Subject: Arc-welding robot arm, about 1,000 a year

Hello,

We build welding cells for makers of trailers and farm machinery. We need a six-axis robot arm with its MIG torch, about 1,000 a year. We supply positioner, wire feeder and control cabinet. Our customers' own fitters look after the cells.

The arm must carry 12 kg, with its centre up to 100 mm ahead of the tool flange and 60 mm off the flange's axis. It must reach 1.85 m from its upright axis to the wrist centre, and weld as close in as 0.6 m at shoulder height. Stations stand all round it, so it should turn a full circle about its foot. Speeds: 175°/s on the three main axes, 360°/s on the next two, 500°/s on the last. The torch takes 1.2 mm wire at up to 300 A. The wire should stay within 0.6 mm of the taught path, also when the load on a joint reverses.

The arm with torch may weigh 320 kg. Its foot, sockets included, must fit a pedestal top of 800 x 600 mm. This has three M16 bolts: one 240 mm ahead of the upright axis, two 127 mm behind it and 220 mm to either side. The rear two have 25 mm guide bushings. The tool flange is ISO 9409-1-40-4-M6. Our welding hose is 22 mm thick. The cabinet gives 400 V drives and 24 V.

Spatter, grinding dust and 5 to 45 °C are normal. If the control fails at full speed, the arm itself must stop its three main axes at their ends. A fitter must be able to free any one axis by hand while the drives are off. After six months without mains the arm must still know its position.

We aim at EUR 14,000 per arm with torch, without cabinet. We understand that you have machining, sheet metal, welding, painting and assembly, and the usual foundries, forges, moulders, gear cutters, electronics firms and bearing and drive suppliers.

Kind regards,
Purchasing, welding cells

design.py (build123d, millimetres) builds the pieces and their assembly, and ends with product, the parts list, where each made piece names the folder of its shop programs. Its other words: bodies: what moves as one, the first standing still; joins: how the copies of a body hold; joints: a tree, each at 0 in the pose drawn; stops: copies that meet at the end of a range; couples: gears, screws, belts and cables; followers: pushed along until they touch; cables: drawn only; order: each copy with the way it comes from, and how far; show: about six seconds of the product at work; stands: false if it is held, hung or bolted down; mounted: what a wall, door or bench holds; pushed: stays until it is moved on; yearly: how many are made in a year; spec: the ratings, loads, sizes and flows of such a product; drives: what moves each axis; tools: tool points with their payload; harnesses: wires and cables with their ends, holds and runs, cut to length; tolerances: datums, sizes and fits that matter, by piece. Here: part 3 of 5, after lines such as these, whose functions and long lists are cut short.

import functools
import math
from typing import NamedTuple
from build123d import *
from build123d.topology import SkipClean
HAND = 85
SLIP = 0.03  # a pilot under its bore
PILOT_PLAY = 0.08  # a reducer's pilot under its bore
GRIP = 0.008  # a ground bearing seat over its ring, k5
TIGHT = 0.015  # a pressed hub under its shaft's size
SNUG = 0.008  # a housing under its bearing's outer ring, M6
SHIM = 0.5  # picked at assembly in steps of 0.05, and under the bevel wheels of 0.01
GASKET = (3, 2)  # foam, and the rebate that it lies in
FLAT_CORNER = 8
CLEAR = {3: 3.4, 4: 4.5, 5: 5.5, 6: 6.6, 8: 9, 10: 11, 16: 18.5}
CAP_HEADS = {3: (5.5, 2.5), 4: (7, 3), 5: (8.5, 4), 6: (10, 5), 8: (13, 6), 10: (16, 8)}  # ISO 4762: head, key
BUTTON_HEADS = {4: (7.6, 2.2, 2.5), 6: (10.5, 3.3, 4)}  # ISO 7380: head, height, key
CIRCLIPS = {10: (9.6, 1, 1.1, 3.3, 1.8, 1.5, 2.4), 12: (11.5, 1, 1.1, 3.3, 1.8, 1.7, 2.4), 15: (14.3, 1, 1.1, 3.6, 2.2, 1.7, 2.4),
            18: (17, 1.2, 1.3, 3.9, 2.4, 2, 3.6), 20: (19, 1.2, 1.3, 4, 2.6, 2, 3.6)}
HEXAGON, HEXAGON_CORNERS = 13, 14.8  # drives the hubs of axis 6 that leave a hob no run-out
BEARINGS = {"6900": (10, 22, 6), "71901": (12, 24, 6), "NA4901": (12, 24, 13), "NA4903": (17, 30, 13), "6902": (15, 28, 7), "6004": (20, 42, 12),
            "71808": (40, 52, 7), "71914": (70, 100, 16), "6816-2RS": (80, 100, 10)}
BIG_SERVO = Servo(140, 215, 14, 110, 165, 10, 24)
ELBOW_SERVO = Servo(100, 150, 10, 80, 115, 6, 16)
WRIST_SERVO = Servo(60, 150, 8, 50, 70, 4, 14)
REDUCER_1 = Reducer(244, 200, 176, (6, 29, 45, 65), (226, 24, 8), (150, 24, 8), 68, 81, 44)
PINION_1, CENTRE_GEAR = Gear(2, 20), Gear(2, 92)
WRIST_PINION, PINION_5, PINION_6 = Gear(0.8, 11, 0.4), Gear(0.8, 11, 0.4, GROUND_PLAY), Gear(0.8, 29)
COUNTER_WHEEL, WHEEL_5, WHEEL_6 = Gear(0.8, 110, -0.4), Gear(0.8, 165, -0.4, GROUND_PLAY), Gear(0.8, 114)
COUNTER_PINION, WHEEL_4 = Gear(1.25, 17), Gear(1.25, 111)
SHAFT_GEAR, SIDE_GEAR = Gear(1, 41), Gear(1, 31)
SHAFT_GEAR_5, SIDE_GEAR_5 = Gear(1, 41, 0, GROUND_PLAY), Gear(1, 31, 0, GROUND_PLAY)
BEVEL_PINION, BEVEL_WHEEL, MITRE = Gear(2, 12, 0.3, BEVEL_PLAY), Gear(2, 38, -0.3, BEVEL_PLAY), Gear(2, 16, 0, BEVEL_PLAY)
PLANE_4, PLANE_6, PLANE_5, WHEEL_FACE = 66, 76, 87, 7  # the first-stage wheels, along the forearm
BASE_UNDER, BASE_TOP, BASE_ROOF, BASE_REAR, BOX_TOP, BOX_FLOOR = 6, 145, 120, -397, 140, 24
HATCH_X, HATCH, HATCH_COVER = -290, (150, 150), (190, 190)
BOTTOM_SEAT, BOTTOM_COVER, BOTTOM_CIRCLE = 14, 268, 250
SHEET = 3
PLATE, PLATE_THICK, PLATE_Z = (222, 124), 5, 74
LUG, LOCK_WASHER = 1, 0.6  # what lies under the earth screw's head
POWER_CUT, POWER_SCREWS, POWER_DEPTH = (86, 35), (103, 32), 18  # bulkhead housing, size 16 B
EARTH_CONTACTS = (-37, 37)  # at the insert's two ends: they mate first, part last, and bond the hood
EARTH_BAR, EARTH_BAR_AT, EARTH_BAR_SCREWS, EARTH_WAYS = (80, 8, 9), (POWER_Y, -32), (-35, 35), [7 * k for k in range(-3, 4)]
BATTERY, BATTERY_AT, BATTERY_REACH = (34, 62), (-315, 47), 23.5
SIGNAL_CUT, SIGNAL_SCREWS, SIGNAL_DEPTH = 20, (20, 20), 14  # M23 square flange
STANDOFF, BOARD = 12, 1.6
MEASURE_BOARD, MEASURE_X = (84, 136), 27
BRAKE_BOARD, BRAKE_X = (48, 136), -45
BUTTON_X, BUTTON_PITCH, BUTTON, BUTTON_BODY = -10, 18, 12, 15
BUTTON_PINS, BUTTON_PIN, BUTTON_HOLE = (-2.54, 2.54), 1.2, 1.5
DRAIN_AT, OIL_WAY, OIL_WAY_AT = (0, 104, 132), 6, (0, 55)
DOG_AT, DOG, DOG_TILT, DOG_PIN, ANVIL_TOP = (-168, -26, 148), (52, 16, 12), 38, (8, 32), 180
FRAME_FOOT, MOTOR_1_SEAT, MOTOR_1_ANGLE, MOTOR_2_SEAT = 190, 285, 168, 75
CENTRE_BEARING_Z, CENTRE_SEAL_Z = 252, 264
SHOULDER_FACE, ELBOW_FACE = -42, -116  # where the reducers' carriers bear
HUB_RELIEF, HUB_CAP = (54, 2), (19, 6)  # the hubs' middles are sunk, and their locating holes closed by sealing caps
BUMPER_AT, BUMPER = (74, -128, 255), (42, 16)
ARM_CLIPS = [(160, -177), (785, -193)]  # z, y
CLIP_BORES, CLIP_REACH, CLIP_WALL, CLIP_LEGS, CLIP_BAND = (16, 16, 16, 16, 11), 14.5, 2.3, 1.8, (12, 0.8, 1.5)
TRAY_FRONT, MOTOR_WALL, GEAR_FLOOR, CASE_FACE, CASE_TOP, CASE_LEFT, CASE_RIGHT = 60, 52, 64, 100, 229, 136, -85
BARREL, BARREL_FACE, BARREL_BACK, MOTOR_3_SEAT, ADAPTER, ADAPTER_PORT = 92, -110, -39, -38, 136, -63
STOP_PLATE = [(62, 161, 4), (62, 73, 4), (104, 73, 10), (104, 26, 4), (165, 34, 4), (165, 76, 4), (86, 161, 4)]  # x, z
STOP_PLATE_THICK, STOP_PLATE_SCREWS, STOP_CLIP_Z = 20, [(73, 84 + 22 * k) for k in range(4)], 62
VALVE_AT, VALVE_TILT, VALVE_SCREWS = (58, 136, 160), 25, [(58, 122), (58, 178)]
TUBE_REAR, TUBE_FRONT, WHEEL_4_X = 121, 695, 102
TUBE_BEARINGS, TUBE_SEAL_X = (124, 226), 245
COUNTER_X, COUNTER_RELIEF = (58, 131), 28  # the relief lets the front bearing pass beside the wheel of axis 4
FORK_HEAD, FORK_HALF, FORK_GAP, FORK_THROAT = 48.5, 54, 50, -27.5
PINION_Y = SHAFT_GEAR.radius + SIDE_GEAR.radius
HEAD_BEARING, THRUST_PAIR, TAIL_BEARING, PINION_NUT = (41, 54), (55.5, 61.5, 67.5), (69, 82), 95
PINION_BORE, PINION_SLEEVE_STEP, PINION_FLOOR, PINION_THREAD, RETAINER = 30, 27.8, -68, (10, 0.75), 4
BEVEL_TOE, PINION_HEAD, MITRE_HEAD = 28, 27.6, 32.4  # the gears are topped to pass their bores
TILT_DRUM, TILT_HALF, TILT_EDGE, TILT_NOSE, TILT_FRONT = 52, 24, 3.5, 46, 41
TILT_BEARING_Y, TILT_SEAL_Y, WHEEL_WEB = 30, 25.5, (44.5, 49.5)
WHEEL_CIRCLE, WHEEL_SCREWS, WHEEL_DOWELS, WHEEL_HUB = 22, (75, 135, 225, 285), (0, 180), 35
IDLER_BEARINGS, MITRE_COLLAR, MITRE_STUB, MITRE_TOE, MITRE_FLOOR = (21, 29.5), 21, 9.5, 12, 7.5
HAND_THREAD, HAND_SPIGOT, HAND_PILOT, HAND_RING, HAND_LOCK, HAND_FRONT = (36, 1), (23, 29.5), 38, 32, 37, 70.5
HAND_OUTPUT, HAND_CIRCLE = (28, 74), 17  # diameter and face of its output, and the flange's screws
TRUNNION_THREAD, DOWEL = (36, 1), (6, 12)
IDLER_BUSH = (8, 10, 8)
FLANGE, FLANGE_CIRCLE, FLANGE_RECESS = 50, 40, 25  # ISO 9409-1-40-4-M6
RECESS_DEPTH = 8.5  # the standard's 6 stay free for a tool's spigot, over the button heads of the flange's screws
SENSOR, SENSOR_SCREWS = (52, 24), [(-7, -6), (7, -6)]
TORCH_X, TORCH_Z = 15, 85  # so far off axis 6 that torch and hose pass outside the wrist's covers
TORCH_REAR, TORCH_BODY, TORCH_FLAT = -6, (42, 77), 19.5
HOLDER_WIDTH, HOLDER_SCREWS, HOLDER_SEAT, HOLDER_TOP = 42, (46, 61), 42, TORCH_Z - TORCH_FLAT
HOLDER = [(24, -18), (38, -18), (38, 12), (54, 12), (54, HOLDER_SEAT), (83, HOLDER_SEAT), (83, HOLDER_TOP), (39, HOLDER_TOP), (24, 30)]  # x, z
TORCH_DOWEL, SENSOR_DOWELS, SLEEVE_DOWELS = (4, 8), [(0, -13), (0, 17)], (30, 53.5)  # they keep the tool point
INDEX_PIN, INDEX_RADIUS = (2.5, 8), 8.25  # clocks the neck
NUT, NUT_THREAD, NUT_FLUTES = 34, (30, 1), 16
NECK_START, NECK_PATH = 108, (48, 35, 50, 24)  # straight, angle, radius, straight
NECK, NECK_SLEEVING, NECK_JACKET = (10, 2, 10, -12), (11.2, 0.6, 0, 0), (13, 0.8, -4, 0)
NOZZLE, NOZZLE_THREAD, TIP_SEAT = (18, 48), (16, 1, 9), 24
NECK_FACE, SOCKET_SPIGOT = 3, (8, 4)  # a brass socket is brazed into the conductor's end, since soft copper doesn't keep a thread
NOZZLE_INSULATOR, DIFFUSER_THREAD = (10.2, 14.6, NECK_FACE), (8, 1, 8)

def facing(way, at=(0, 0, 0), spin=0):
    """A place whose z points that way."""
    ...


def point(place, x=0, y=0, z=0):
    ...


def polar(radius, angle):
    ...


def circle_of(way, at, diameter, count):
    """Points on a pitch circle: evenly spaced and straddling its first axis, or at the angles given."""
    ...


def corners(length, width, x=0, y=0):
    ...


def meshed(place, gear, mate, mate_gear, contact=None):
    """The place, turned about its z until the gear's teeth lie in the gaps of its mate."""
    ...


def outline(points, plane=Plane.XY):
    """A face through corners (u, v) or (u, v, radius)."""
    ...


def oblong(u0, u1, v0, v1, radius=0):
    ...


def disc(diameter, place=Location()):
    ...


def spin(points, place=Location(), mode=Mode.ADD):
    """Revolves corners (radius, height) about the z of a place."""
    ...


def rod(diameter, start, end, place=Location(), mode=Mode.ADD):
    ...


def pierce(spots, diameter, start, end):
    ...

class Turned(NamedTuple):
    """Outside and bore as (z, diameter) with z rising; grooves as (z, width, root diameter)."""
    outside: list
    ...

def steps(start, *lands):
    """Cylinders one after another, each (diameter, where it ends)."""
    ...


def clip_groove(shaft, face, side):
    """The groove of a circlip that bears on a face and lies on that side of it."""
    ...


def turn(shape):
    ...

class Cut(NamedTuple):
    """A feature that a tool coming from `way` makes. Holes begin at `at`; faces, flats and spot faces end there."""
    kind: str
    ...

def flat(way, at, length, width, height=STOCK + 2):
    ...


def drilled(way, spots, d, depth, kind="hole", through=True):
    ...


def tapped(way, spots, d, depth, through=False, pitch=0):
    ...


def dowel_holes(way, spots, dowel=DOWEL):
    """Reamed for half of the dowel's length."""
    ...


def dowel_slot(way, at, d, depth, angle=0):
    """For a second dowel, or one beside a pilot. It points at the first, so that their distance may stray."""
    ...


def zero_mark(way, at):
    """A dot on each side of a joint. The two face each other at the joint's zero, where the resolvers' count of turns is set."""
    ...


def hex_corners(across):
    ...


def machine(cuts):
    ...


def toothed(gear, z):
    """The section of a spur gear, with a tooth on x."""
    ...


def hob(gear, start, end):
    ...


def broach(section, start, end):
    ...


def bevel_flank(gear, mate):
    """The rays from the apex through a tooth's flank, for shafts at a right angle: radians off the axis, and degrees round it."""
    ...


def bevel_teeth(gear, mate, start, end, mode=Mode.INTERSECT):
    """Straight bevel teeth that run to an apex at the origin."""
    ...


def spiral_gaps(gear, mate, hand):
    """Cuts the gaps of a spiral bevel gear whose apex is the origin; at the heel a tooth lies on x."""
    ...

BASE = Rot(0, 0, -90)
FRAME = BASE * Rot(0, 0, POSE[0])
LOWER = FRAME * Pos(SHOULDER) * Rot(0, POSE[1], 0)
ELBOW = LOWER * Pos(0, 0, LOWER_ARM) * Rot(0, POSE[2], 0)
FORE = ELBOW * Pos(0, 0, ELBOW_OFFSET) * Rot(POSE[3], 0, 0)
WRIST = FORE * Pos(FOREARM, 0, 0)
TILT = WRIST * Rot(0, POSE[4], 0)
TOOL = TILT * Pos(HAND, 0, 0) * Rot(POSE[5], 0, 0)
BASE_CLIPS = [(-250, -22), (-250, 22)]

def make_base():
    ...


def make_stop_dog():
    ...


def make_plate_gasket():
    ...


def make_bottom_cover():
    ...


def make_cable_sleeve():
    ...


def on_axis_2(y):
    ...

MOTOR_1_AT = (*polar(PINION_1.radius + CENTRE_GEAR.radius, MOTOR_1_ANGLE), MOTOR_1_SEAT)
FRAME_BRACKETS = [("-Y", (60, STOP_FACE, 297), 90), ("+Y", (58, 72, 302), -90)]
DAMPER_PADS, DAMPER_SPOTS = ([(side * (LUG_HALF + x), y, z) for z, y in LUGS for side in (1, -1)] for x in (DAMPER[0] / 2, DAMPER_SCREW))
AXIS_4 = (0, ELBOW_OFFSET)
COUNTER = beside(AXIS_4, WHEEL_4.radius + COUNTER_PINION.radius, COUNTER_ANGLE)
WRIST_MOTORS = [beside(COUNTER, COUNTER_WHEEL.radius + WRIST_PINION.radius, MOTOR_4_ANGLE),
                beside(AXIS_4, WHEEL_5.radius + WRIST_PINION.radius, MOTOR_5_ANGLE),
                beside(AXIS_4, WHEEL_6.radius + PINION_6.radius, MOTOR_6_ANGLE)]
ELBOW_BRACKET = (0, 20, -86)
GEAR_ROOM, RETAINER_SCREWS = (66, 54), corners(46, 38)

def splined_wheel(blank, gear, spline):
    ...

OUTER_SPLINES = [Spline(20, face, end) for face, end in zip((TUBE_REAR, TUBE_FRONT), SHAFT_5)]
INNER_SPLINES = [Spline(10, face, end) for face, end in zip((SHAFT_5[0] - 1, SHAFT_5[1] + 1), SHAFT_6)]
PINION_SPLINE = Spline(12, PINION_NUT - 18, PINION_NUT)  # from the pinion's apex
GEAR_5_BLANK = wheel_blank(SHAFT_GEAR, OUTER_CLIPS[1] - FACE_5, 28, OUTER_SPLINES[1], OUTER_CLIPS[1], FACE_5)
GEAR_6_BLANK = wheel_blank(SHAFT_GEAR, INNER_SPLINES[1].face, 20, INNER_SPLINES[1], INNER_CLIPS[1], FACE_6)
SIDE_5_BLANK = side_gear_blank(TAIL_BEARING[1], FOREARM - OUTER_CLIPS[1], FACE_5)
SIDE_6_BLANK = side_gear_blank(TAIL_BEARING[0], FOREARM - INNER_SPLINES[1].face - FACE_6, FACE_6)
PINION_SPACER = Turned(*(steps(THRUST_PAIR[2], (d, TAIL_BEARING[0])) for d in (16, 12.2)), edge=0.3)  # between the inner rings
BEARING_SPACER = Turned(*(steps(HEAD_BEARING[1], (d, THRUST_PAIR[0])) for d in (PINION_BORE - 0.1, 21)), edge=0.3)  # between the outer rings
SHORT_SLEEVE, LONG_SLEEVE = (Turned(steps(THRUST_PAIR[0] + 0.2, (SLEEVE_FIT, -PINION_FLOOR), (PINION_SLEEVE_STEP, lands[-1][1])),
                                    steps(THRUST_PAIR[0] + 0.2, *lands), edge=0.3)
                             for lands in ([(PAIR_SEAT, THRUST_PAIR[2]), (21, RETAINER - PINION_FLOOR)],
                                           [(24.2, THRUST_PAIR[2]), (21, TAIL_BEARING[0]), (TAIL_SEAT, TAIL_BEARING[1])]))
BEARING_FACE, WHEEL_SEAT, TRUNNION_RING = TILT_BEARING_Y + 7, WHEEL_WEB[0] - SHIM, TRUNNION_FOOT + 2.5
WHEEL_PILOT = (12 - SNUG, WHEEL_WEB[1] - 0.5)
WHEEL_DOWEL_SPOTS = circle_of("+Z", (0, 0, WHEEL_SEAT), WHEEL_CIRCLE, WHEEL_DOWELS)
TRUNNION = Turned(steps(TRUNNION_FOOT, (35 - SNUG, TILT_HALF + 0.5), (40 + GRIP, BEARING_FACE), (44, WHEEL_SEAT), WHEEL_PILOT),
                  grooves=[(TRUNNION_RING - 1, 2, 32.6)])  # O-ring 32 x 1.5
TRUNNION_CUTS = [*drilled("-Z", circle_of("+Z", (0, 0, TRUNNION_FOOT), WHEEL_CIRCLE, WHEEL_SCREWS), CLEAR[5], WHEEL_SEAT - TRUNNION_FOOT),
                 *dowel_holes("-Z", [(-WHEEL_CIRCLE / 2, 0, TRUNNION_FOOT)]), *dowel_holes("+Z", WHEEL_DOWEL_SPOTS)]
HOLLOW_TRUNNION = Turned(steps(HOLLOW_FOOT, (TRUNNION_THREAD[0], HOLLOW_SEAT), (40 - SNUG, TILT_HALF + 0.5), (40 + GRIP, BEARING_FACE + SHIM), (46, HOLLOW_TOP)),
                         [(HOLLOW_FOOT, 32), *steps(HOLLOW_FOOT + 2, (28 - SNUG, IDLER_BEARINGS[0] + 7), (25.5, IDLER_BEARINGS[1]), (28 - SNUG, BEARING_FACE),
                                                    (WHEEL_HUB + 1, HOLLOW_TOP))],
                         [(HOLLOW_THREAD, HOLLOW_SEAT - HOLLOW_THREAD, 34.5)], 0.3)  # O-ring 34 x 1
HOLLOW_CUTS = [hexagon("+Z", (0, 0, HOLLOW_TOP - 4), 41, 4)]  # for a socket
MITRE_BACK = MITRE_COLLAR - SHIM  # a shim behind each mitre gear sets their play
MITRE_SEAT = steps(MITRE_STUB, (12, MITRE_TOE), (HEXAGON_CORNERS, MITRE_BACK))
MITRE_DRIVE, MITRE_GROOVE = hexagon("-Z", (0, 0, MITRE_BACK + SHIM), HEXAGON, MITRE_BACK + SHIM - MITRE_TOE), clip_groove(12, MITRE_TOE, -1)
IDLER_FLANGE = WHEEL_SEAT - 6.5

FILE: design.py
IDLER_SHAFT = Turned([*steps(0, (IDLER_BUSH[0] - SLIP, MITRE_STUB)), *MITRE_SEAT,
                      *steps(IDLER_BEARINGS[0], (15 + GRIP, IDLER_BEARINGS[1] + 7), (18, IDLER_FLANGE), (WHEEL_HUB, WHEEL_SEAT), WHEEL_PILOT)], grooves=[MITRE_GROOVE])
IDLER_CUTS = [MITRE_DRIVE, *tapped("+Z", circle_of("+Z", (0, 0, WHEEL_SEAT), WHEEL_CIRCLE, WHEEL_SCREWS), 5, WHEEL_SEAT - IDLER_FLANGE, True),
              *drilled("+Z", WHEEL_DOWEL_SPOTS, DOWEL[0], WHEEL_SEAT - IDLER_FLANGE, "ream")]
FLANGE_BACK, FLANGE_FLOOR, FLANGE_PILOT = HAND_FRONT + 1, HAND - RECESS_DEPTH, (HAND_OUTPUT[0] + SLIP, HAND_OUTPUT[1])
TOOL_FLANGE = Turned(steps(FLANGE_BACK, (FLANGE, HAND)), steps(FLANGE_BACK, FLANGE_PILOT, (9, FLANGE_FLOOR), (FLANGE_RECESS, HAND)))
FLANGE_DOWEL, HAND_DOWEL = (0, FLANGE_CIRCLE / 2, HAND), (0, HAND_CIRCLE / 2, FLANGE_FLOOR)
HAND_SCREWS, HAND_TAPPED = circle_of("+Z", (0, 0, FLANGE_FLOOR), HAND_CIRCLE, 4), HAND_OUTPUT[1] - 10
FLANGE_CUTS = [*tapped("+Z", circle_of("+Z", (0, 0, HAND), FLANGE_CIRCLE, 4), 6, HAND - FLANGE_BACK, True),
               *drilled("+Z", HAND_SCREWS, CLEAR[4], FLANGE_FLOOR - HAND_OUTPUT[1]),
               *drilled("+Z", [HAND_DOWEL], TORCH_DOWEL[0], FLANGE_FLOOR - HAND_OUTPUT[1], "ream"),
               *dowel_holes("+Z", [FLANGE_DOWEL]), zero_mark("-X", (-FLANGE / 2, 0, FLANGE_BACK + 3))]


def make_axis_5_gear():
    return splined_wheel(GEAR_5_BLANK, SHAFT_GEAR_5, OUTER_SPLINES[1])


def make_axis_6_gear():
    return splined_wheel(GEAR_6_BLANK, SHAFT_GEAR, INNER_SPLINES[1])


def make_side_gear_5():
    return splined_wheel(SIDE_5_BLANK, SIDE_GEAR_5, PINION_SPLINE)


def make_side_gear_6():
    return splined_wheel(SIDE_6_BLANK, SIDE_GEAR, PINION_SPLINE)


def make_pinion_spacer():
    with BuildPart() as spacer:
        turn(PINION_SPACER)
    return spacer.part


def make_bearing_spacer():
    with BuildPart() as spacer:
        turn(BEARING_SPACER)
    return spacer.part


def make_long_pinion_sleeve():
    with BuildPart() as sleeve:
        turn(LONG_SLEEVE)
    return sleeve.part


def make_short_pinion_sleeve():
    with BuildPart() as sleeve:
        turn(SHORT_SLEEVE)
    return sleeve.part


RETAINER_CUTS = [*drilled("+Z", [(*at, RETAINER) for at in RETAINER_SCREWS], CLEAR[4], RETAINER),
                 *[Cut("sink", "+Z", (*at, RETAINER), 9, 4.5) for at in RETAINER_SCREWS]]


def make_bearing_retainer():
    """Bears on the steps of both pinions' sleeves, clear of the fork; its screws are tightened to 1.2 N m, with thread lock."""
    with BuildPart() as plate:
        with BuildSketch():
            RectangleRounded(GEAR_ROOM[0] - 2, GEAR_ROOM[1] - 1, FLAT_CORNER)
            with Locations((PINION_Y, 0), (-PINION_Y, 0)):
                Circle(PINION_SLEEVE_STEP / 2 + 0.15, mode=Mode.SUBTRACT)
            Circle(11, mode=Mode.SUBTRACT)
        extrude(amount=RETAINER)
        machine(RETAINER_CUTS)
    return plate.part


def make_bevel_shim():
    """Sets a bevel wheel's play."""
    with BuildPart() as shim:
        spin(oblong(6.1, WHEEL_HUB / 2, 0, SHIM))
        pierce(circle_of("+Z", (0, 0, 0), WHEEL_CIRCLE, WHEEL_SCREWS), CLEAR[5], 0, SHIM)
        pierce(WHEEL_DOWEL_SPOTS, DOWEL[0] + 0.3, 0, SHIM)
    return shim.part


def make_trunnion_shim():
    with BuildPart() as shim:
        spin(oblong(20.1, 22.5, 0, SHIM))
    return shim.part


def make_drive_trunnion():
    with BuildPart() as trunnion:
        turn(TRUNNION)
        machine(TRUNNION_CUTS)
    return trunnion.part


def make_hollow_trunnion():
    with BuildPart() as trunnion:
        turn(HOLLOW_TRUNNION)
        machine(HOLLOW_CUTS)
    return trunnion.part


def make_idler_shaft():
    with BuildPart() as shaft:
        turn(IDLER_SHAFT)
        machine(IDLER_CUTS)
    return shaft.part


def make_tool_flange():
    with BuildPart() as flange:
        turn(TOOL_FLANGE)
        machine(FLANGE_CUTS)
    return flange.part


# ================================================================ torch
TORCH_FRONT = TORCH_REAR + TORCH_BODY[1]
TORCH_MOUTH = TORCH_FRONT + 18
# Inner tube, neck fitting, swan neck, diffuser and tip carry the current. Sleeve, nut, jacket and nozzle are insulated from them.
SLEEVE_NOSE, NECK_COLLAR, NUT_FLOOR = TORCH_MOUTH - 1, TORCH_MOUTH + 6, TORCH_MOUTH + 8
TORCH_SLEEVE = Turned(steps(TORCH_REAR, (TORCH_BODY[0], TORCH_FRONT), (NUT_THREAD[0], SLEEVE_NOSE)), steps(TORCH_REAR, (30, 14), (24, SLEEVE_NOSE)))
SLEEVE_CUTS = [flat("-Y", (0, -TORCH_FLAT, 49), 40, 52), *tapped("-Y", [(0, -TORCH_FLAT, x) for x in HOLDER_SCREWS], 5, 8, True),
               *dowel_holes("-Y", [(0, -TORCH_FLAT, SLEEVE_DOWELS[0])], TORCH_DOWEL),
               dowel_slot("-Y", (0, -TORCH_FLAT, SLEEVE_DOWELS[1]), TORCH_DOWEL[0], TORCH_DOWEL[1] / 2 + 0.5, 90)]
TORCH_BUSH = Turned(steps(14, (24 - 2 * SLIP, SLEEVE_NOSE), (27.5, TORCH_MOUTH + 0.5)), steps(14, (18, TORCH_FRONT + 4), (21, TORCH_MOUTH + 0.5)), edge=0.3)
TORCH_WASHER = Turned(steps(12, (29, 14)), steps(12, (18, 14)), edge=0.3)  # keeps the live circlip off the sleeve
INNER_TUBE = Turned(steps(8, (18 - 2 * SLIP, TORCH_FRONT + 4), (21 - 2 * SLIP, TORCH_MOUTH)), steps(8, (10, TORCH_MOUTH - 14), (12, TORCH_MOUTH)),
                    [clip_groove(18, 12, -1)])
INDEX_AT, NECK_RING = (0, INDEX_RADIUS, TORCH_MOUTH), TORCH_MOUTH - 9
INNER_TUBE_CUTS = [*tapped("-Z", [(0, 0, 8)], 12, 14, pitch=1), *dowel_holes("+Z", [INDEX_AT], INDEX_PIN)]  # M12 x 1 for the hose pack's fitting

NECK_FITTING = Turned(steps(TORCH_MOUTH - 13, (12 - SLIP, TORCH_MOUTH), (20.8, NECK_COLLAR), (NECK_JACKET[0], NECK_START)),
                      steps(TORCH_MOUTH - 13, (6, NECK_START - NECK[2]), (NECK[0] + 0.1, NECK_START)), [(NECK_RING - 1, 2, 9.7)], 0.3)  # O-ring 9 x 1.5
FITTING_CUTS = drilled("-Z", [INDEX_AT], INDEX_PIN[0] + SLIP, NECK_COLLAR - TORCH_MOUTH, "ream")  # the neck is changed by hand
NECK_BOOT = Turned([*steps(TORCH_MOUTH + 0.8, (27, NUT_FLOOR), (19, NUT_FLOOR + 4)), (NECK_START + 16, 16)],
                   steps(TORCH_MOUTH + 0.8, (21, NECK_COLLAR), (NECK_JACKET[0] + 0.2, NECK_START + 16)), edge=0.3)
NECK_NUT = Turned(steps(SLEEVE_NOSE - 8, (NUT, NUT_FLOOR + 3)),
                  steps(SLEEVE_NOSE - 8, (NUT_THREAD[0], NUT_FLOOR - 4), (NUT_THREAD[0] + 0.4, NUT_FLOOR), (19.5, NUT_FLOOR + 3)))
NUT_CUTS = [Cut("spot", "+Z", at, 5, 14) for at in circle_of("+Z", (0, 0, NUT_FLOOR - 11), NUT + 3.6, NUT_FLUTES)]
DIFFUSER = Turned(steps(NECK_FACE - DIFFUSER_THREAD[2], (DIFFUSER_THREAD[0], NECK_FACE), (11.5, 12.5), (9, TIP_SEAT)),
                  steps(NECK_FACE - DIFFUSER_THREAD[2], (5, TIP_SEAT)), [(NECK_FACE - 1.6, 1.6, 6.7)], 0.3)
DIFFUSER_CUTS = [*drilled("+X", [(5, 0, 14.6)], 2.6, 10), *tapped("+Z", [(0, 0, TIP_SEAT)], 6, 7.5)]  # the gas holes also take a tommy bar
DIFFUSER_SOCKET = Turned(steps(NECK[3] - SOCKET_SPIGOT[1], (SOCKET_SPIGOT[0] - 0.1, NECK[3]), (NECK[0], NECK_FACE)),
                         steps(NECK[3] - SOCKET_SPIGOT[1], (6, NECK_FACE)), edge=0.3)
SOCKET_CUTS = tapped("+Z", [(0, 0, NECK_FACE)], DIFFUSER_THREAD[0], DIFFUSER_THREAD[2] + 2, pitch=DIFFUSER_THREAD[1])
NECK_CUTS = drilled("+Z", [(0, 0, NECK[3])], SOCKET_SPIGOT[0], SOCKET_SPIGOT[1] + 0.5, through=False)  # from the path's end
NOZZLE_SEAT = -NOZZLE_THREAD[2]
NOZZLE_RING = Turned(steps(2 * NOZZLE_SEAT, (NOZZLE[0], NOZZLE_SEAT), (NOZZLE_THREAD[0], 0)), steps(2 * NOZZLE_SEAT, (NECK_JACKET[0] + 0.1, 0)),
                     [(NOZZLE_SEAT, 1.6, 14.7)], 0.3)
GAS_NOZZLE = Turned([(NOZZLE_SEAT, NOZZLE[0]), (30, NOZZLE[0]), (NOZZLE[1], 14)], [(NOZZLE_SEAT, 15), (30, 15), (NOZZLE[1], 12)], edge=0.3)
NOZZLE_CUTS = tapped("-Z", [(0, 0, NOZZLE_SEAT)], NOZZLE_THREAD[0], NOZZLE_THREAD[2] + 1.5, pitch=NOZZLE_THREAD[1])


def holder_cuts():
    rear, step = HOLDER[0][0], HOLDER[1][0]
    return [*drilled("-X", [(rear, *at) for at in SENSOR_SCREWS], CLEAR[6], step - rear),
            *dowel_holes("-X", [(rear, *at) for at in SENSOR_DOWELS], TORCH_DOWEL),
            *drilled("+Z", [(TORCH_X + x, 0, HOLDER_TOP) for x in HOLDER_SCREWS], CLEAR[5], HOLDER_TOP - HOLDER_SEAT),
            *dowel_holes("+Z", [(TORCH_X + x, 0, HOLDER_TOP) for x in SLEEVE_DOWELS], TORCH_DOWEL)]


def make_torch_holder():
    with BuildPart() as holder:
        extrude(outline([(*corner, 2 if k in (2, 4) else 0) for k, corner in enumerate(HOLDER)], Plane.XZ), HOLDER_WIDTH / 2, both=True)
        machine(holder_cuts())
    return holder.part


def make_torch_sleeve():
    with BuildPart() as sleeve:
        turn(TORCH_SLEEVE)
        machine(SLEEVE_CUTS)
    return sleeve.part


def make_torch_bush():
    with BuildPart() as bush:
        turn(TORCH_BUSH)
    return bush.part


def make_torch_washer():
    with BuildPart() as washer:
        turn(TORCH_WASHER)
    return washer.part


def make_torch_inner_tube():
    with BuildPart() as tube:
        turn(INNER_TUBE)
        machine(INNER_TUBE_CUTS)
    return tube.part


def make_neck_fitting():
    with BuildPart() as fitting:
        turn(NECK_FITTING)
        machine(FITTING_CUTS)
    return fitting.part


def make_neck_boot():
    with BuildPart() as boot:
        turn(NECK_BOOT)
    return boot.part


def make_neck_nut():
    with BuildPart() as nut:
        turn(NECK_NUT)
        machine(NUT_CUTS)
    return nut.part


def neck_end():
    first, angle, radius, last = NECK_PATH
    return Pos(0, -radius, first) * Rot(angle, 0, 0) * Pos(0, radius, last)


def neck_tube(size, wall, before, beyond):
    """Sleeving and jacket go on the straight conductor, and the three are then bent as one."""
    first, angle, radius, last = NECK_PATH
    with BuildPart() as tube:
        with BuildLine(Plane.YZ) as path:
            Line((0, -before), (0, first))
            bend = CenterArc((-radius, first), radius, 0, angle)
            PolarLine(bend @ 1, last + beyond, 90 + angle)
        with BuildSketch(Plane.XY.offset(-before)):
            Circle(size / 2)
            Circle(size / 2 - wall, mode=Mode.SUBTRACT)
        sweep(path=path.line)
    return tube.part


def make_swan_neck():
    with BuildPart() as neck:
        add(neck_tube(*NECK))
        with Locations(neck_end()):
            machine(NECK_CUTS)
    return neck.part


def make_diffuser_socket():
    with BuildPart() as socket:
        turn(DIFFUSER_SOCKET)
        machine(SOCKET_CUTS)
    return socket.part


def make_neck_sleeving():
    return neck_tube(*NECK_SLEEVING)


def make_neck_jacket():
    return neck_tube(*NECK_JACKET)


def make_gas_diffuser():
    with BuildPart() as diffuser:
        turn(DIFFUSER)
        machine(DIFFUSER_CUTS)
    return diffuser.part


def make_nozzle_ring():
    with BuildPart() as ring:
        turn(NOZZLE_RING)
    return ring.part


def make_gas_nozzle():
    with BuildPart() as nozzle:
        turn(GAS_NOZZLE)
        machine(NOZZLE_CUTS)
    return nozzle.part


# ================================================================ bought units
def rotor_profile(servo, gap=0):
    """Shaft, magnets, brake disc and resolver, from the flange back; with a gap, the room for them."""
    shaft, side, long = servo.shaft / 2 + gap / 10, servo.side, servo.length
    lands = [(0.27 * side, 0.14 * long, 0.6 * long), (0.33 * side, 0.72 * long, 0.75 * long), (0.14 * side + 2, 0.86 * long, 0.93 * long)]
    profile = [(0, -3), (shaft, -3)]
    for radius, start, end in lands:
        profile += [(shaft, start - gap / 10), (radius + gap, start - gap / 10), (radius + gap, end + gap / 10), (shaft, end + gap / 10)]
    return profile[:-1] + [(0, profile[-1][1])]


def servo_sockets(servo):
    """The mouths of the power and the resolver socket."""
    if servo is WRIST_SERVO:
        return [facing("+Z", (x, 0, servo.length + 10)) for x in (-11, 11)]
    return [facing("-X", (-servo.side / 2 - 10, y, servo.length - 24)) for y in (-16, 16)]


def make_motor_case(servo):
    """Flange on z = 0, body up; stator, brake coil and resolver stator are drawn as one."""
    half, cap = servo.side / 2, 0.93 * servo.length
    notch = servo.circle / 2 / math.sqrt(2) - servo.screw
    with BuildPart() as case:
        extrude(outline(oblong(-half, half, -half, half, 0.14 * servo.side)), servo.flange)
        with BuildSketch():
            Rectangle(servo.side - 1, servo.side - 1)
            with Locations(*corners(2 * notch + half, 2 * notch + half)):
                RectangleRounded(half, half, servo.screw, mode=Mode.SUBTRACT)
            if servo is BIG_SERVO:
                with Locations(*corners(servo.side, 76), *corners(76, servo.side)):
                    Circle(3, mode=Mode.SUBTRACT)
        extrude(amount=cap)
        with BuildSketch(Plane.XY.offset(cap)):
            Rectangle(servo.side, servo.side)
            Rectangle(servo.circle - 1.8 * servo.screw, servo.circle - 1.8 * servo.screw, rotation=45, mode=Mode.INTERSECT)
        extrude(amount=servo.length - cap)
        chamfer(case.edges().group_by(Axis.Z)[-1], 1.5)
        rod(servo.pilot - SLIP, -3, 0)
        if servo is not WRIST_SERVO:  # the lid of the connection box
            wide, middle, proud = (33, 0, 2) if servo is BIG_SERVO else (17, 13, 8)
            lid = Plane.YZ.offset(half - 1)
            extrude(outline(oblong(middle - wide, middle + wide, cap - 62, cap - 12, 4), lid), proud + 1)
            extrude([disc(5, facing("+X", (half + proud - 2, y, z))) for y, z in corners(2 * wide - 10, 38, middle, cap - 37)], 2, mode=Mode.SUBTRACT)
        if servo is BIG_SERVO:  # the end cap's screws, and two holes in the flange
            extrude([disc(6, Pos(at)) for at in circle_of("+Z", (0, 0, servo.length), servo.side - 14, (0, 90, 180, 270))], 2)
            extrude([disc(4, facing("-X", (half, y, 8))) for y in (27, 39)], 6, mode=Mode.SUBTRACT)
        for place in servo_sockets(servo):
            rod(18, -11, 0, place)
        spin(oblong(servo.pilot / 2 + 1, servo.pilot / 2 + 3.7, 0, 1.5), mode=Mode.SUBTRACT)
        spin(rotor_profile(servo, 0.5), mode=Mode.SUBTRACT)
        pierce(circle_of("+Z", (0, 0, 0), servo.circle, 4), CLEAR[servo.screw], 0, servo.flange)
    return case.part


def shaft_key(shaft, start, end, play=0, mode=Mode.ADD):
    extrude(outline(oblong(0, 0.62 * shaft + play, -shaft / 7 - play / 10, shaft / 7 + play / 10), Plane.XY.offset(start)), end - start, mode=mode)


def make_motor_rotor(servo, reach, pinion=None, face=0):
    with BuildPart() as rotor:
        spin(rotor_profile(servo))
        rod(servo.shaft, face - reach, -3)
        if pinion:
            extrude(toothed(pinion, -reach), face)
        else:
            shaft_key(servo.shaft, 2 - reach, -7)
    return rotor.part


def make_reducer_case(unit):
    nose, low, high, end = unit.heights
    bore, case, flange = unit.carrier / 2 + 0.02, (unit.case - PILOT_PLAY) / 2, unit.flange / 2
    with BuildPart() as ring:
        spin([(bore, nose), (case, nose), (case, low), (flange, low), (flange, high), (case + 2.7, high), (case + 2.7, high - 1.5), (case, high - 1.5),
              (case, end - 1), (case - 1, end), (bore, end), (bore, high - 2), (bore - 7, high - 2), (bore - 7, low + 4), (bore, low + 4)])
        pierce(circle_of("+Z", (0, 0, 0), *unit.case_screws[:2]), CLEAR[unit.case_screws[2]], low, high)
    return ring.part


def make_reducer_carrier(unit):
    """The output, with its three crankshafts and their spur gears; the lobed discs and pins stay undrawn."""
    _, low, high, end = unit.heights
    rim, cranks = (unit.carrier - PILOT_PLAY) / 2, circle_of("+Z", (0, 0, 0), unit.sun + unit.planet + 1, 3)
    with BuildPart() as carrier:
        spin([(unit.bore / 2, 0), (rim - 0.5, 0), (rim, 0.5), (rim, low + 3.95), (rim - 7.5, low + 3.95), (rim - 7.5, high - 1.95), (rim, high - 1.95),
              (rim, end + 2), (unit.bore / 2, end + 2)])
        for at in cranks:
            rod(0.3 * unit.planet, end + 2, end + 14, Pos(at))
            rod(unit.planet, end + 4, end + 12, Pos(at))
        if unit.sun > unit.bore:
            rod(unit.sun + 0.1, end - 10, end + 2, mode=Mode.SUBTRACT)
            pierce([OIL_WAY_AT], OIL_WAY, 0, end + 2)
        pierce(circle_of("+Z", (0, 0, 0), *unit.output_screws[:2]), unit.output_screws[2], 0, 19)
    return carrier.part


def make_centre_gear():
    foot = BASE_TOP + REDUCER_1.heights[3] - 9.95
    with BuildPart() as gear:
        extrude(toothed(CENTRE_GEAR, 232), 15)
        turn(Turned(steps(foot, (REDUCER_1.sun, 232), (85, CENTRE_BEARING_Z), (80, CENTRE_BEARING_Z + 10))))
        rod(REDUCER_1.bore, foot, CENTRE_BEARING_Z + 10, mode=Mode.SUBTRACT)
    return gear.part


def make_input_gear(servo, unit, reach, end):
    """Keyed and bonded on the motor's shaft; it lies between the three spur gears."""
    with BuildPart() as gear:
        turn(Turned(steps(-end, (unit.sun, -reach - 3), (1.5 * servo.shaft, -4))))
        rod(servo.shaft + SLIP, -reach, -4, mode=Mode.SUBTRACT)
        shaft_key(servo.shaft, -reach, -4, 0.2, Mode.SUBTRACT)
    return gear.part


def hand_carrier(gap=0):
    """The planet carrier of axis 6 between its two preloaded bearings; with a gap, the room for it."""
    return steps(TILT_FRONT + 4 - gap, (34 + gap, 54 - gap), (38 + gap, 62 + gap), (34 + gap, 66 + gap), (HAND_OUTPUT[0] - SNUG + gap, HAND_FRONT if gap else HAND_OUTPUT[1]))


def hand_input(gap=0):
    """The input shaft of axis 6 in its own two bearings; with a gap, the room for it."""
    return steps(HAND_SPIGOT[0] if gap else MITRE_COLLAR, (20 + gap, 29 - gap), (24 + gap, 37 + gap), (20 + gap, TILT_FRONT + 4 - (gap or 1)))


def make_hand_reducer_case():
    """Its zero marks, for axes 5 and 6, are drilled when it is tight."""
    with BuildPart() as case:
        turn(Turned(steps(HAND_SPIGOT[0], (HAND_THREAD[0], HAND_SPIGOT[1]), (HAND_PILOT - SNUG, TILT_FRONT), (TILT_NOSE, HAND_FRONT)),
                    hand_input(0.05) + hand_carrier(0.05), [(HAND_RING - 1, 2, HAND_PILOT - 2.3)], 0.3))  # O-ring 35 x 1.5
        machine([Cut("spot", "-Y", (0, 1 - HAND_PILOT / 2, HAND_LOCK), 4, 2),
                 *[cut for way, side in (("+Y", 1), ("-Y", -1)) for cut in drilled(way, [(0, side * TILT_NOSE / 2, TILT_FRONT + 5)], 4, 3, through=False)],  # for a pin spanner
                 *[zero_mark("-X", (-TILT_NOSE / 2, 0, z)) for z in (FORK_HEAD + 3, HAND_FRONT - 3)]])
    return case.part


def make_hand_reducer_carrier():
    """The planets and the ring gear stay undrawn."""
    with BuildPart() as carrier:
        turn(Turned(hand_carrier()))
        rod(10, TILT_FRONT, 56, mode=Mode.SUBTRACT)
        pierce(HAND_SCREWS, 4, HAND_TAPPED, HAND_OUTPUT[1])
        pierce([HAND_DOWEL], TORCH_DOWEL[0], FLANGE_FLOOR - TORCH_DOWEL[1] - 0.5, HAND_OUTPUT[1])
    return carrier.part


def make_hand_reducer_input():
    with BuildPart() as shaft:
        turn(Turned([*MITRE_SEAT, *hand_input(), *steps(TILT_FRONT + 3, (9, 55))], grooves=[MITRE_GROOVE]))
        machine([MITRE_DRIVE])
    return shaft.part


def make_bevel_pinion():
    """Apex at the origin; the shank is part of it."""
    rise, shoulder = math.tan(bevel_flank(BEVEL_PINION, BEVEL_WHEEL)[-1][0] - 0.015), PINION_NUT - 0.5
    with BuildPart() as pinion:
        spin([(0, BEVEL_TOE), (rise * BEVEL_TOE, BEVEL_TOE), (PINION_HEAD / 2, PINION_HEAD / 2 / rise), (10, BEVEL_WHEEL.radius + 0.6), (0, BEVEL_WHEEL.radius + 0.6)])
        spiral_gaps(BEVEL_PINION, BEVEL_WHEEL, 1)
        turn(Turned(steps(BEVEL_WHEEL.radius + 0.6, (20, HEAD_BEARING[0]), (17 + GRIP, HEAD_BEARING[1]), (15.5, THRUST_PAIR[0]), (PINION_SPLINE.d + GRIP, shoulder),
                          (9, PINION_NUT), (PINION_THREAD[0], PINION_NUT + 4.3)), edge=0.3))
        hob(PINION_SPLINE.gear, PINION_SPLINE.teeth[0], shoulder)
    return pinion.part


def make_bevel_wheel():
    front, back = (y - PINION_Y for y in WHEEL_WEB)
    rise, heel, rim = math.tan(bevel_flank(BEVEL_WHEEL, BEVEL_PINION)[-1][0] - 0.007), BEVEL_WHEEL.radius, back + 5
    with BuildPart() as wheel:
        spin([(6, front), (18, front), (21, front + 3), (BEVEL_TOE - 0.9, front + 3), *[(r, r / rise) for r in (BEVEL_TOE + 0.3, heel + 0.4)],
              (heel - 0.1, 12.3), (heel - 1.5, 14), (heel - 1.5, rim - 1), (heel - 2.5, rim), (17.5, rim), (16.5, back), (6, back)])
        pierce(circle_of("+Z", (0, 0, 0), WHEEL_CIRCLE, WHEEL_SCREWS), CLEAR[5], front, back)
        # The pilot centres it. One dowel drives it without play; the other's slot is eased, and shares an overload
        machine([dowel_slot("+Z", (x, y, back), DOWEL[0] + play, back - front) for (x, y, _), play in zip(WHEEL_DOWEL_SPOTS, (0, 2 * SLIP))])
        spiral_gaps(BEVEL_WHEEL, BEVEL_PINION, -1)
    return wheel.part


def make_pinion_nut():
    with BuildPart() as nut:
        spin([(PINION_THREAD[0] / 2, 0), (6.75, 0), (9, 1), (9, 4), (PINION_THREAD[0] / 2, 4)])
        with PolarLocations(9, 4):
            Box(4, 3, 8, mode=Mode.SUBTRACT)
    return nut.part


def make_mitre_gear():
    rim, heel = MITRE_HEAD / 2, 2 * MITRE.radius
    with BuildPart() as gear:
        spin([(0, MITRE_TOE), (9.2, MITRE_TOE), (12, 9.2), (rim, 12), (rim, heel - rim), (13, heel - 13), (10.5, heel - 13), (10.5, MITRE_BACK), (0, MITRE_BACK)])
        bevel_teeth(MITRE, MITRE, 9, MITRE_BACK + 1)
        broach(hex_corners(HEXAGON - TIGHT), MITRE_TOE, MITRE_BACK)
    return gear.part


@functools.cache
def make_bearing_ring(name, inner):
    """Balls, needles and cage are drawn with the outer ring; a ball bearing's bead runs in the inner ring's race."""
    bore, outside, width = BEARINGS[name]
    if name.startswith("NA"):
        return make_ring(bore, bore + 4, width, 0.4) if inner else make_ring(bore + 4.04, outside, width, 0.3)
    land, middle, race, edge = bore / 2 + 0.16 * (outside - bore), width / 2, 0.05 * (outside - bore), 0.5 if inner else 0.3
    with BuildPart() as ring:
        if inner:
            spin([(bore / 2, edge), (bore / 2 + edge, 0), (land, 0), (land, middle - 2 * race), (land - race, middle - race), (land - race, middle + race),
                  (land, middle + 2 * race), (land, width), (bore / 2 + edge, width), (bore / 2, width - edge)])
        else:
            rim, bead, shield = outside / 2 - 0.12 * (outside - bore), land - race + 0.02, land + 0.02
            spin([(outside / 2 - edge, 0), (outside / 2, edge), (outside / 2, width - edge), (outside / 2 - edge, width),
                  (rim, width), (rim, width - 0.3), (shield, width - 0.3), (shield, middle + 2 * race),
                  (bead, middle + race), (bead, middle - race), (shield, middle - 2 * race), (shield, 0.3), (rim, 0.3), (rim, 0)])
    return ring.part


@functools.cache
def make_ring(bore, outside, height, edge=0):
    with BuildPart() as ring:
        spin(oblong(bore / 2, outside / 2, 0, height))
        if edge:
            chamfer(ring.edges().filter_by(GeomType.CIRCLE), edge)
    return ring.part


def make_sealing_cap():
    (size, height), wall = HUB_CAP, 1.5
    with BuildPart() as cap:
        turn(Turned(steps(-height, (size, 0))))
        rod(size - 2 * wall, -height, -wall, mode=Mode.SUBTRACT)
    return cap.part


@functools.cache
def make_shaft_seal(shaft, outside, width):
    """DIN 3760 A, its air side on z = 0."""
    r, h = shaft / 2, (outside - shaft) / 2
    section = [(0.93, 0), (1, 0.1), (1, 1), (0.74, 1), (0.74, 0.28), (0.32, 0.28), (0.36, 0.9), (0.23, 0.95), (0, 0.72), (0.2, 0.28), (0.22, 0)]
    with BuildPart() as seal:
        spin([(r + a * h, b * width) for a, b in section])
    return seal.part


@functools.cache
def make_o_ring(bore, cord):
    with BuildPart() as ring:
        Torus((bore + cord) / 2, cord / 2)
    return ring.part


def hex_socket(across, top, depth):
    extrude(outline(hex_corners(across), Plane.XY.offset(top - depth)), depth, mode=Mode.SUBTRACT)


def shank(d, length):
    return [(0, -length), (0.42 * d, -length), (d / 2, 0.08 * d - length)]


@functools.cache
def make_cap_screw(d, length):
    head, key = CAP_HEADS[d]
    with BuildPart() as screw:
        spin([*shank(d, length), (d / 2, 0), (head / 2, 0), (head / 2, 0.9 * d), (head / 2 - 0.1 * d, d), (0, d)])
        hex_socket(key, d, 0.55 * d)
    return screw.part


@functools.cache
def make_button_screw(d, length):
    head, high, key = BUTTON_HEADS[d]
    with BuildPart() as screw:
        spin([*shank(d, length), (d / 2, 0), (head / 2, 0), (head / 2, 0.15 * high), (0.42 * head, 0.6 * high), (0.24 * head, high), (0, high)])
        hex_socket(key, high, 0.35 * d)
    return screw.part


@functools.cache
def make_countersunk_screw(length):
    with BuildPart() as screw:
        spin([*shank(4, length), (2, -2.48), (4.48, 0), (0, 0)])
        hex_socket(2.5, 0, 1.8)
    return screw.part


@functools.cache
def make_circlip(shaft):
    groove, thick, _, lug, back, hole, gap = CIRCLIPS[shaft]
    inner, across = groove / 2, gap / 2 + hole
    with BuildPart() as ring:
        with BuildSketch() as blank:
            with Locations((0, 0.2 * back)):
                Circle(inner + 0.8 * back)
            with Locations((-across, -0.6 * inner), (across, -0.6 * inner)):
                Rectangle(2 * hole, inner + lug, align=(Align.CENTER, Align.MAX))
            Circle(inner + lug, mode=Mode.INTERSECT)
            Circle(inner, mode=Mode.SUBTRACT)
            Rectangle(gap, inner + 2 * lug, align=(Align.CENTER, Align.MAX), mode=Mode.SUBTRACT)
            fillet(blank.vertices(), 0.15 * back)
            with Locations(*[(side * across, -math.sqrt((inner + lug - hole) ** 2 - across ** 2)) for side in (-1, 1)]):
                Circle(hole / 2, mode=Mode.SUBTRACT)
        extrude(amount=thick)
    return ring.part


def make_set_screw():
    with BuildPart() as screw:
        spin([*shank(4, 5), (2, 0), (0, 0)])
        hex_socket(2, 0, 2.3)
    return screw.part


def make_needle_cup():
    with BuildPart() as cup:
        spin([(5.3, 0), (7, 0, 0.4), (7, 10, 0.4), (5.3, 10), (5.3, 9.5), (6.5, 9.5), (6.5, 0.5), (5.3, 0.5)])
    return cup.part


def make_needle_cage():
    with BuildPart() as cage:
        spin(oblong(5.45, 6.125, 0.6, 9.4))
        extrude([disc(1.48, Pos(*polar(5.75, 20 * k), 1.1)) for k in range(18)], 7.8)
    return cage.part


@functools.cache
def make_dowel(d, length):
    with BuildPart() as pin:
        turn(Turned(steps(0, (d, length)), edge=0.4))
    return pin.part


@functools.cache
def make_oil_plug():
    with BuildPart() as plug:
        spin([*shank(10, 6), (5, 0), (7, 0), (7, 2.5), (6.5, 3), (0, 3)])
        hex_socket(5, 3, 5)
    return plug.part


def make_lock_washer():
    with BuildPart() as washer:
        with BuildSketch():
            Circle(5)
            Circle(2.65, mode=Mode.SUBTRACT)
            with PolarLocations(5, 12):
                Rectangle(2.4, 0.6, mode=Mode.SUBTRACT)
        extrude(amount=LOCK_WASHER)
    return washer.part


def make_nut():
    with BuildPart() as nut:
        turn(Turned(steps(0, (9.3, 4.7)), edge=0.6))
        with BuildSketch():
            RegularPolygon(4, 6, major_radius=False)
            Circle(2.5, mode=Mode.SUBTRACT)
        extrude(amount=4.7, mode=Mode.INTERSECT)
    return nut.part


def make_standoff():
    with BuildPart() as standoff:
        turn(Turned(steps(0, (6.49, STANDOFF)), edge=0.44))
        with BuildSketch():
            RegularPolygon(2.75, 6, major_radius=False, rotation=30)
            Circle(1.5, mode=Mode.SUBTRACT)
        extrude(amount=STANDOFF, mode=Mode.INTERSECT)
    return standoff.part


def make_p_clip(bore, reach=CLIP_REACH):
    """The bundle runs along y above x = 0, the screw is at +x."""
    (width, sheet, bend), height = CLIP_BAND, bore / 2 + CLIP_WALL
    loop, knee, upper, end = height - sheet / 2, bend + sheet / 2, CLIP_LEGS - sheet / 2, reach + width / 2
    fall = math.degrees(math.asin((height - upper - knee) / (loop + knee)))
    knee_x = polar(loop + knee, fall)[0]
    with BuildPart() as band:
        with BuildLine(Plane.XZ) as path:
            Line((end, sheet / 2), (0, sheet / 2))
            CenterArc((0, height), loop, -90, -270 - fall)
            CenterArc((knee_x, upper + knee), knee, 180 - fall, 90 + fall)
            Line((knee_x, upper), (end, upper))
        with BuildSketch(Plane(facing("-X", (end, 0, sheet / 2)))):
            Rectangle(width, sheet)
        sweep(path=path.line)
        pierce([(reach, 0)], 5.3, 0, CLIP_LEGS)
        fillet(band.edges().filter_by(Axis.Z).group_by(Axis.X)[-1], 0.4 * width)
    return band.part


def make_p_clip_liner(bore):
    width, sheet, _ = CLIP_BAND
    with BuildPart() as liner:
        with BuildSketch(Plane.YZ) as channel:
            add(outline(oblong(-0.6 * width, 0.6 * width, -sheet, CLIP_WALL)))
            add(outline(oblong(-width / 2 - 0.05, width / 2 + 0.05, -0.05, sheet + 0.05)), mode=Mode.SUBTRACT)
            add(outline(oblong(2 - width / 2, width / 2 - 2, -1.1, 0.1)), mode=Mode.SUBTRACT)
        extrude(amount=min(bore / 2 - 1, 8))
        revolve(channel.sketch, Axis((0, 0, bore / 2 + CLIP_WALL), (0, 1, 0)), 294 if bore > 12 else 282)
        split(bisect_by=Plane.XY)
    return liner.part


@functools.cache
def make_release_button():
    """Its cap lies below the collar, so that nothing laid on it lifts a brake."""
    top = STANDOFF + SHEET + 4
    with BuildPart() as button:
        turn(Turned(steps(0, (BUTTON_BODY, STANDOFF), (BUTTON, top))))
        extrude([disc(BUTTON_PIN, Pos(x, 0)) for x in BUTTON_PINS], -BOARD - 1.5)
        spin([(0, top - 1), (4.5, top - 1), (4.5, top - 3), (5, top - 3), (5, top), (0, top)], mode=Mode.SUBTRACT)
    return button.part


def make_power_socket():
    with BuildPart() as socket:
        with BuildSketch():
            RectangleRounded(113, 43, 4)
        extrude(amount=4)
        with BuildSketch():
            RectangleRounded(93, 43, 5)
        extrude(amount=28)
        with BuildSketch():
            RectangleRounded(POWER_CUT[0] - 2, POWER_CUT[1] - 2, 3)
        extrude(amount=-POWER_DEPTH)
        with BuildSketch(Plane.XY.offset(10)):
            RectangleRounded(84, 34, 3)
            with GridLocations(7, 7, 8, 4):
                Circle(1.25, mode=Mode.SUBTRACT)
        extrude(amount=18, mode=Mode.SUBTRACT)
        extrude([outline(oblong(x - 0.6, x + 0.6, -5, 5), Plane.XY.offset(10)) for x in EARTH_CONTACTS], 20)
        extrude([outline(oblong(x - 4, x + 4, -5, 5, 1), Plane.XY.offset(-POWER_DEPTH)) for x in EARTH_CONTACTS], -5)
        pierce(corners(*POWER_SCREWS), CLEAR[4], 0, 4)
    return socket.part


def make_earth_bar():
    """Each way takes one wire, under a screw of its own."""
    length, width, height = EARTH_BAR
    with BuildPart() as bar:
        extrude(outline(corners(length, width)), height)
        extrude([disc(5, facing("+Y", (x, width / 2, height / 2))) for x in EARTH_WAYS], 4)
        pierce([(x, 0) for x in EARTH_WAYS], 3.5, 0, height)
        pierce([(x, 0) for x in EARTH_BAR_SCREWS], CLEAR[4], 0, height)
    return bar.part


def make_battery():
    with BuildPart() as pack:
        turn(Turned(steps(-BATTERY[1] / 2, (BATTERY[0], BATTERY[1] / 2)), edge=1.5))
    return pack.part


def make_signal_socket():
    with BuildPart() as socket:
        with BuildSketch():
            RectangleRounded(26, 26, 3)
        extrude(amount=4)
        turn(Turned(steps(-SIGNAL_DEPTH, (SIGNAL_CUT - 0.5, 0), (21, 10), (23, 22))))
        rod(18, 10, 22, mode=Mode.SUBTRACT)
        pierce(corners(*SIGNAL_SCREWS), CLEAR[3], 0, 4)
    return socket.part


def make_collision_sensor():
    with BuildPart() as sensor:
        turn(Turned(steps(-3, (FLANGE_RECESS - SLIP, 0), (SENSOR[0] + 2, 9), (SENSOR[0] - 6, 12), SENSOR), edge=0.8))
        holes = circle_of("+Z", (0, 0, 0), FLANGE_CIRCLE, 4)
        pierce(holes, CLEAR[6], 0, 6)
        pierce(holes, 12.5, 6, SENSOR[1])
        pierce(SENSOR_SCREWS, 6, SENSOR[1] - 13, SENSOR[1])
        pierce(SENSOR_DOWELS[:1], TORCH_DOWEL[0], SENSOR[1] - TORCH_DOWEL[1] / 2 - 0.5, SENSOR[1])
        machine([dowel_slot("+Z", (*SENSOR_DOWELS[1], SENSOR[1]), TORCH_DOWEL[0], TORCH_DOWEL[1] / 2 + 0.5, 90),
                 dowel_slot("-Z", (*FLANGE_DOWEL[:2], 0), DOWEL[0], DOWEL[1] / 2 + 0.5, 90)])
    return sensor.part


VALVE_FRAME = facing("+Y", VALVE_AT)
VALVE_BODY = Pos(-36, 12, 4) * Rot(0, 0, -VALVE_TILT)
VALVE_PORTS = [VALVE_BODY * facing("-Y", (x, -62, 24)) for x in (34, -22)]


def make_gas_valve():
    """Valve block with its coil, mounting plate and two hose fittings."""
    holes = [point(VALVE_FRAME.inverse(), x, CASE_LEFT, z) for x, z in VALVE_SCREWS]
    with BuildPart() as valve:
        extrude(outline(oblong(-22, 16, -34, 48, 5)), 4)
        extrude(VALVE_BODY * outline(oblong(-52, 50, -20, 18, 3)), 42)
        extrude(VALVE_BODY * outline(oblong(-72, 44, -24, -20), Plane.XY.offset(2)), 44)
        extrude([VALVE_BODY * outline(oblong(-50, 30, y - 1.5, y + 1.5), Plane.XY.offset(42)) for y in (-12, 0, 12)], 2)  # ribs
        extrude([disc(7, VALVE_BODY * Pos(41, y, 42)) for y in (-10, 8)], 3)  # screw heads
        for place in VALVE_PORTS:
            spin([(0, -40), (10, -40), (10, -20), (13, -18), (13, -2), (11, 0), (0, 0)], place)
        pierce(holes, CLEAR[5], 0, 4)
        pierce(holes, 11, 4, 52)
    return valve.part


def make_contact_tip():
    with BuildPart() as tip:
        spin([(1.8, -6), (2.5, -6), (3, -5.5), (3, 0), (4, 0), (4, 17), (2.5, 22), (0.7, 22), (0.7, -4)])
        with Locations((4.5, 0, 7), (-4.5, 0, 7)):
            Box(2, 8, 8, mode=Mode.SUBTRACT)  # for a 7 mm spanner
    return tip.part


# ================================================================ where the drives lie
def around(place, circle, count, z=0, way="+Z"):
    """The places of screws on a pitch circle about the z of a place."""
    return [place * facing(way, at) for at in circle_of("+Z", (0, 0, z), circle, count)]


GEARBOX_1, GEARBOX_2, GEARBOX_3 = FRAME * Pos(0, 0, BASE_TOP), FRAME * facing("+Y", on_axis_2(SHOULDER_FACE)), ELBOW * facing("+Y", (0, ELBOW_FACE, 0))
MOTORS = [FRAME * Pos(MOTOR_1_AT), FRAME * facing("+Y", on_axis_2(MOTOR_2_SEAT)), ELBOW * facing("+Y", (0, MOTOR_3_SEAT, 0)),
          *[ELBOW * facing("-X", (MOTOR_WALL, *at)) for at in WRIST_MOTORS]]
SERVOS = [BIG_SERVO, BIG_SERVO, ELBOW_SERVO, WRIST_SERVO, WRIST_SERVO, WRIST_SERVO]
ALONG_ELBOW, ALONG_FORE, ALONG_TILT = ELBOW * facing("+X", (0, *AXIS_4)), FORE * facing("+X"), TILT * facing("+X")
ALONG_TOOL, ALONG_TORCH = TOOL * facing("+X", (-HAND, 0, 0)), TOOL * facing("+X", (TORCH_X, 0, TORCH_Z))
ALONG_NECK = ALONG_TORCH * Pos(0, 0, NECK_START)
TORCH_TIP = ALONG_NECK * neck_end()

FORK_SIDES, TILT_SIDES = ([link * facing(way) for way in ("-Y", "+Y")] for link in (WRIST, TILT))
HATCH_PLACE, PLATE_PLACE = BASE * Pos(HATCH_X, 0, BOX_TOP), BASE * facing("-X", (BASE_REAR, 0, PLATE_Z))
DOG_PLACE = BASE * facing("+X", DOG_AT, DOG_TILT)
MEASURE_PLACE = HATCH_PLACE * facing("-Z", (MEASURE_X, 0, -STANDOFF))
BRAKE_PLACE = HATCH_PLACE * facing("-Z", (BRAKE_X, 0, -STANDOFF))
BAR_PLACE, BATTERY_CLIP = PLATE_PLACE * facing("-Z", (*EARTH_BAR_AT, 0)), BASE * facing("+Z", (*BATTERY_AT, BOX_FLOOR - 2), -90)
BATTERY_PLACE = BATTERY_CLIP * facing("+Y", (0, 0, BATTERY[0] / 2 + CLIP_WALL))
IN_BASE = [BASE * facing("+Z", (x, y, BOX_FLOOR - 2), math.copysign(90, y)) for x, y in BASE_CLIPS]
CLIPS = [IN_BASE[0], *[LOWER * facing("-Y", (0, y, z)) for z, y in ARM_CLIPS],
         ELBOW * facing("+X", (STOP_PLATE[4][0], CASE_RIGHT - STOP_PLATE_THICK / 2, STOP_CLIP_Z), -90), IN_BASE[1]]
BUFFER_SEATS = [*[LOWER * facing("+Y", at) for at in DAMPER_SPOTS], LOWER * facing("+X", BUMPER_AT)]
BRACKETS = [*[FRAME * facing(*place) for place in FRAME_BRACKETS], ELBOW * facing("-X", ELBOW_BRACKET, -90)]

# Each wheel is turned into mesh with the one that it drives, but those of axis 6 after the inner shaft with the one that drives them.
ROTOR_1 = meshed(MOTORS[0], PINION_1, FRAME, CENTRE_GEAR)
COUNTER_PLACE = meshed(ELBOW * facing("+X", (0, *COUNTER)), COUNTER_PINION, ALONG_FORE, WHEEL_4)
MITRE_CONTACT = point(TILT, MITRE.radius, MITRE.radius)
BEVEL_CONTACTS = [point(WRIST, -BEVEL_WHEEL.radius, side * (PINION_Y + BEVEL_PINION.radius)) for side in (-1, 1)]
PINION_5_PLACE = meshed(WRIST * facing("-X", (0, -PINION_Y, 0)), BEVEL_PINION, TILT_SIDES[0], BEVEL_WHEEL, BEVEL_CONTACTS[0])
# With the teeth of both shafts in line, side gear 5 slides through the gear of axis 6 as the wrist goes on.
OUTER = INNER = meshed(ALONG_FORE, SHAFT_GEAR, PINION_5_PLACE, SIDE_GEAR)
PINIONS = [PINION_5_PLACE, meshed(WRIST * facing("-X", (0, PINION_Y, 0)), SIDE_GEAR, INNER, SHAFT_GEAR)]
IDLER = meshed(TILT_SIDES[1], BEVEL_WHEEL, PINIONS[1], BEVEL_PINION, BEVEL_CONTACTS[1])
SUN = meshed(ALONG_TILT, MITRE, IDLER, MITRE, MITRE_CONTACT)
BEVEL_WHEELS = [place * Pos(0, 0, PINION_Y) for place in (TILT_SIDES[0], IDLER)]
WRIST_ROTORS = [meshed(*pair) for pair in zip(MOTORS[3:], (WRIST_PINION, WRIST_PINION, PINION_6), (COUNTER_PLACE, OUTER, INNER), (COUNTER_WHEEL, WHEEL_5, WHEEL_6))]
BEARING_PLACES = {
    "6816-2RS": [FRAME * Pos(0, 0, CENTRE_BEARING_Z)],
    "71914": [ALONG_FORE * Pos(0, 0, x) for x in TUBE_BEARINGS],
    "6900": [COUNTER_PLACE * Pos(0, 0, x) for x in (COUNTER_X[0], COUNTER_X[1] - 6)],
    "6004": [ALONG_FORE * Pos(0, 0, x) for x in (TUBE_REAR, TUBE_FRONT - 12)],
    "71901": [place * Pos(0, 0, z) for place in PINIONS for z in THRUST_PAIR[:2]],
    "NA4903": [place * Pos(0, 0, HEAD_BEARING[0]) for place in PINIONS],
    "NA4901": [PINIONS[0] * Pos(0, 0, TAIL_BEARING[0])],
    "71808": [place * Pos(0, 0, TILT_BEARING_Y) for place in FORK_SIDES],
    "6902": [IDLER * Pos(0, 0, y) for y in IDLER_BEARINGS]}


def rings(name, inner):
    return [place * make_bearing_ring(name, inner) for place in BEARING_PLACES[name]]


def ends_of(place, heights):
    """Two places on a shaft that face its two ends."""
    return [place * facing(way, (0, 0, z)) for way, z in zip(("-Z", "+Z"), heights)]


def each(places, piece):
    return [place * piece for place in places]


def wrist_rotor(plane, pinion=WRIST_PINION):
    return make_motor_rotor(WRIST_SERVO, plane + WHEEL_FACE + 1 - MOTOR_WALL, pinion, WHEEL_FACE + 2)


if __name__ == "__main__":
    big_motor, wrist_motor, mitre_gear = make_motor_case(BIG_SERVO), make_motor_case(WRIST_SERVO), make_mitre_gear()
    assembly = Compound(children=[
        BASE * make_base(),  # Base-1
        BASE * Pos(0, 0, BOTTOM_SEAT - SHEET) * make_bottom_cover(),  # Bottom cover-1
        BASE * Pos(0, 0, BOTTOM_SEAT + 2) * make_o_ring(220, 5),  # Bottom O-ring-1
        *each(around(BASE, BOTTOM_CIRCLE, 5, BOTTOM_SEAT - SHEET, "-Z"), make_cap_screw(6, 16)),  # Bottom screw
        *each(around(BASE, *REDUCER_1.output_screws[:2], BASE_ROOF, "-Z"), make_ring(8.4, 16, 1.6)),  # Base washer
        *each(around(BASE, *REDUCER_1.output_screws[:2], BASE_ROOF - 1.6, "-Z"), make_cap_screw(8, 40)),  # Base screw
        BASE * make_cable_sleeve(),  # Cable sleeve-1
        BASE * Pos(0, 0, BASE_TOP - 0.75) * make_o_ring(75, 2),  # Sleeve O-ring-1
        BASE * Pos(*OIL_WAY_AT, BASE_TOP - 0.75) * make_o_ring(11, 2),  # Drain O-ring-1
        DOG_PLACE * Pos(0, 0, -DOG[2] / 2) * make_stop_dog(),  # Stop dog-1
        DOG_PLACE * Pos(0, 0, -DOG_PIN[1] / 2) * make_dowel(*DOG_PIN),  # Dog pin-1
        PLATE_PLACE * Pos(0, 0, -GASKET[1]) * make_plate_gasket(),  # Plate gasket-1
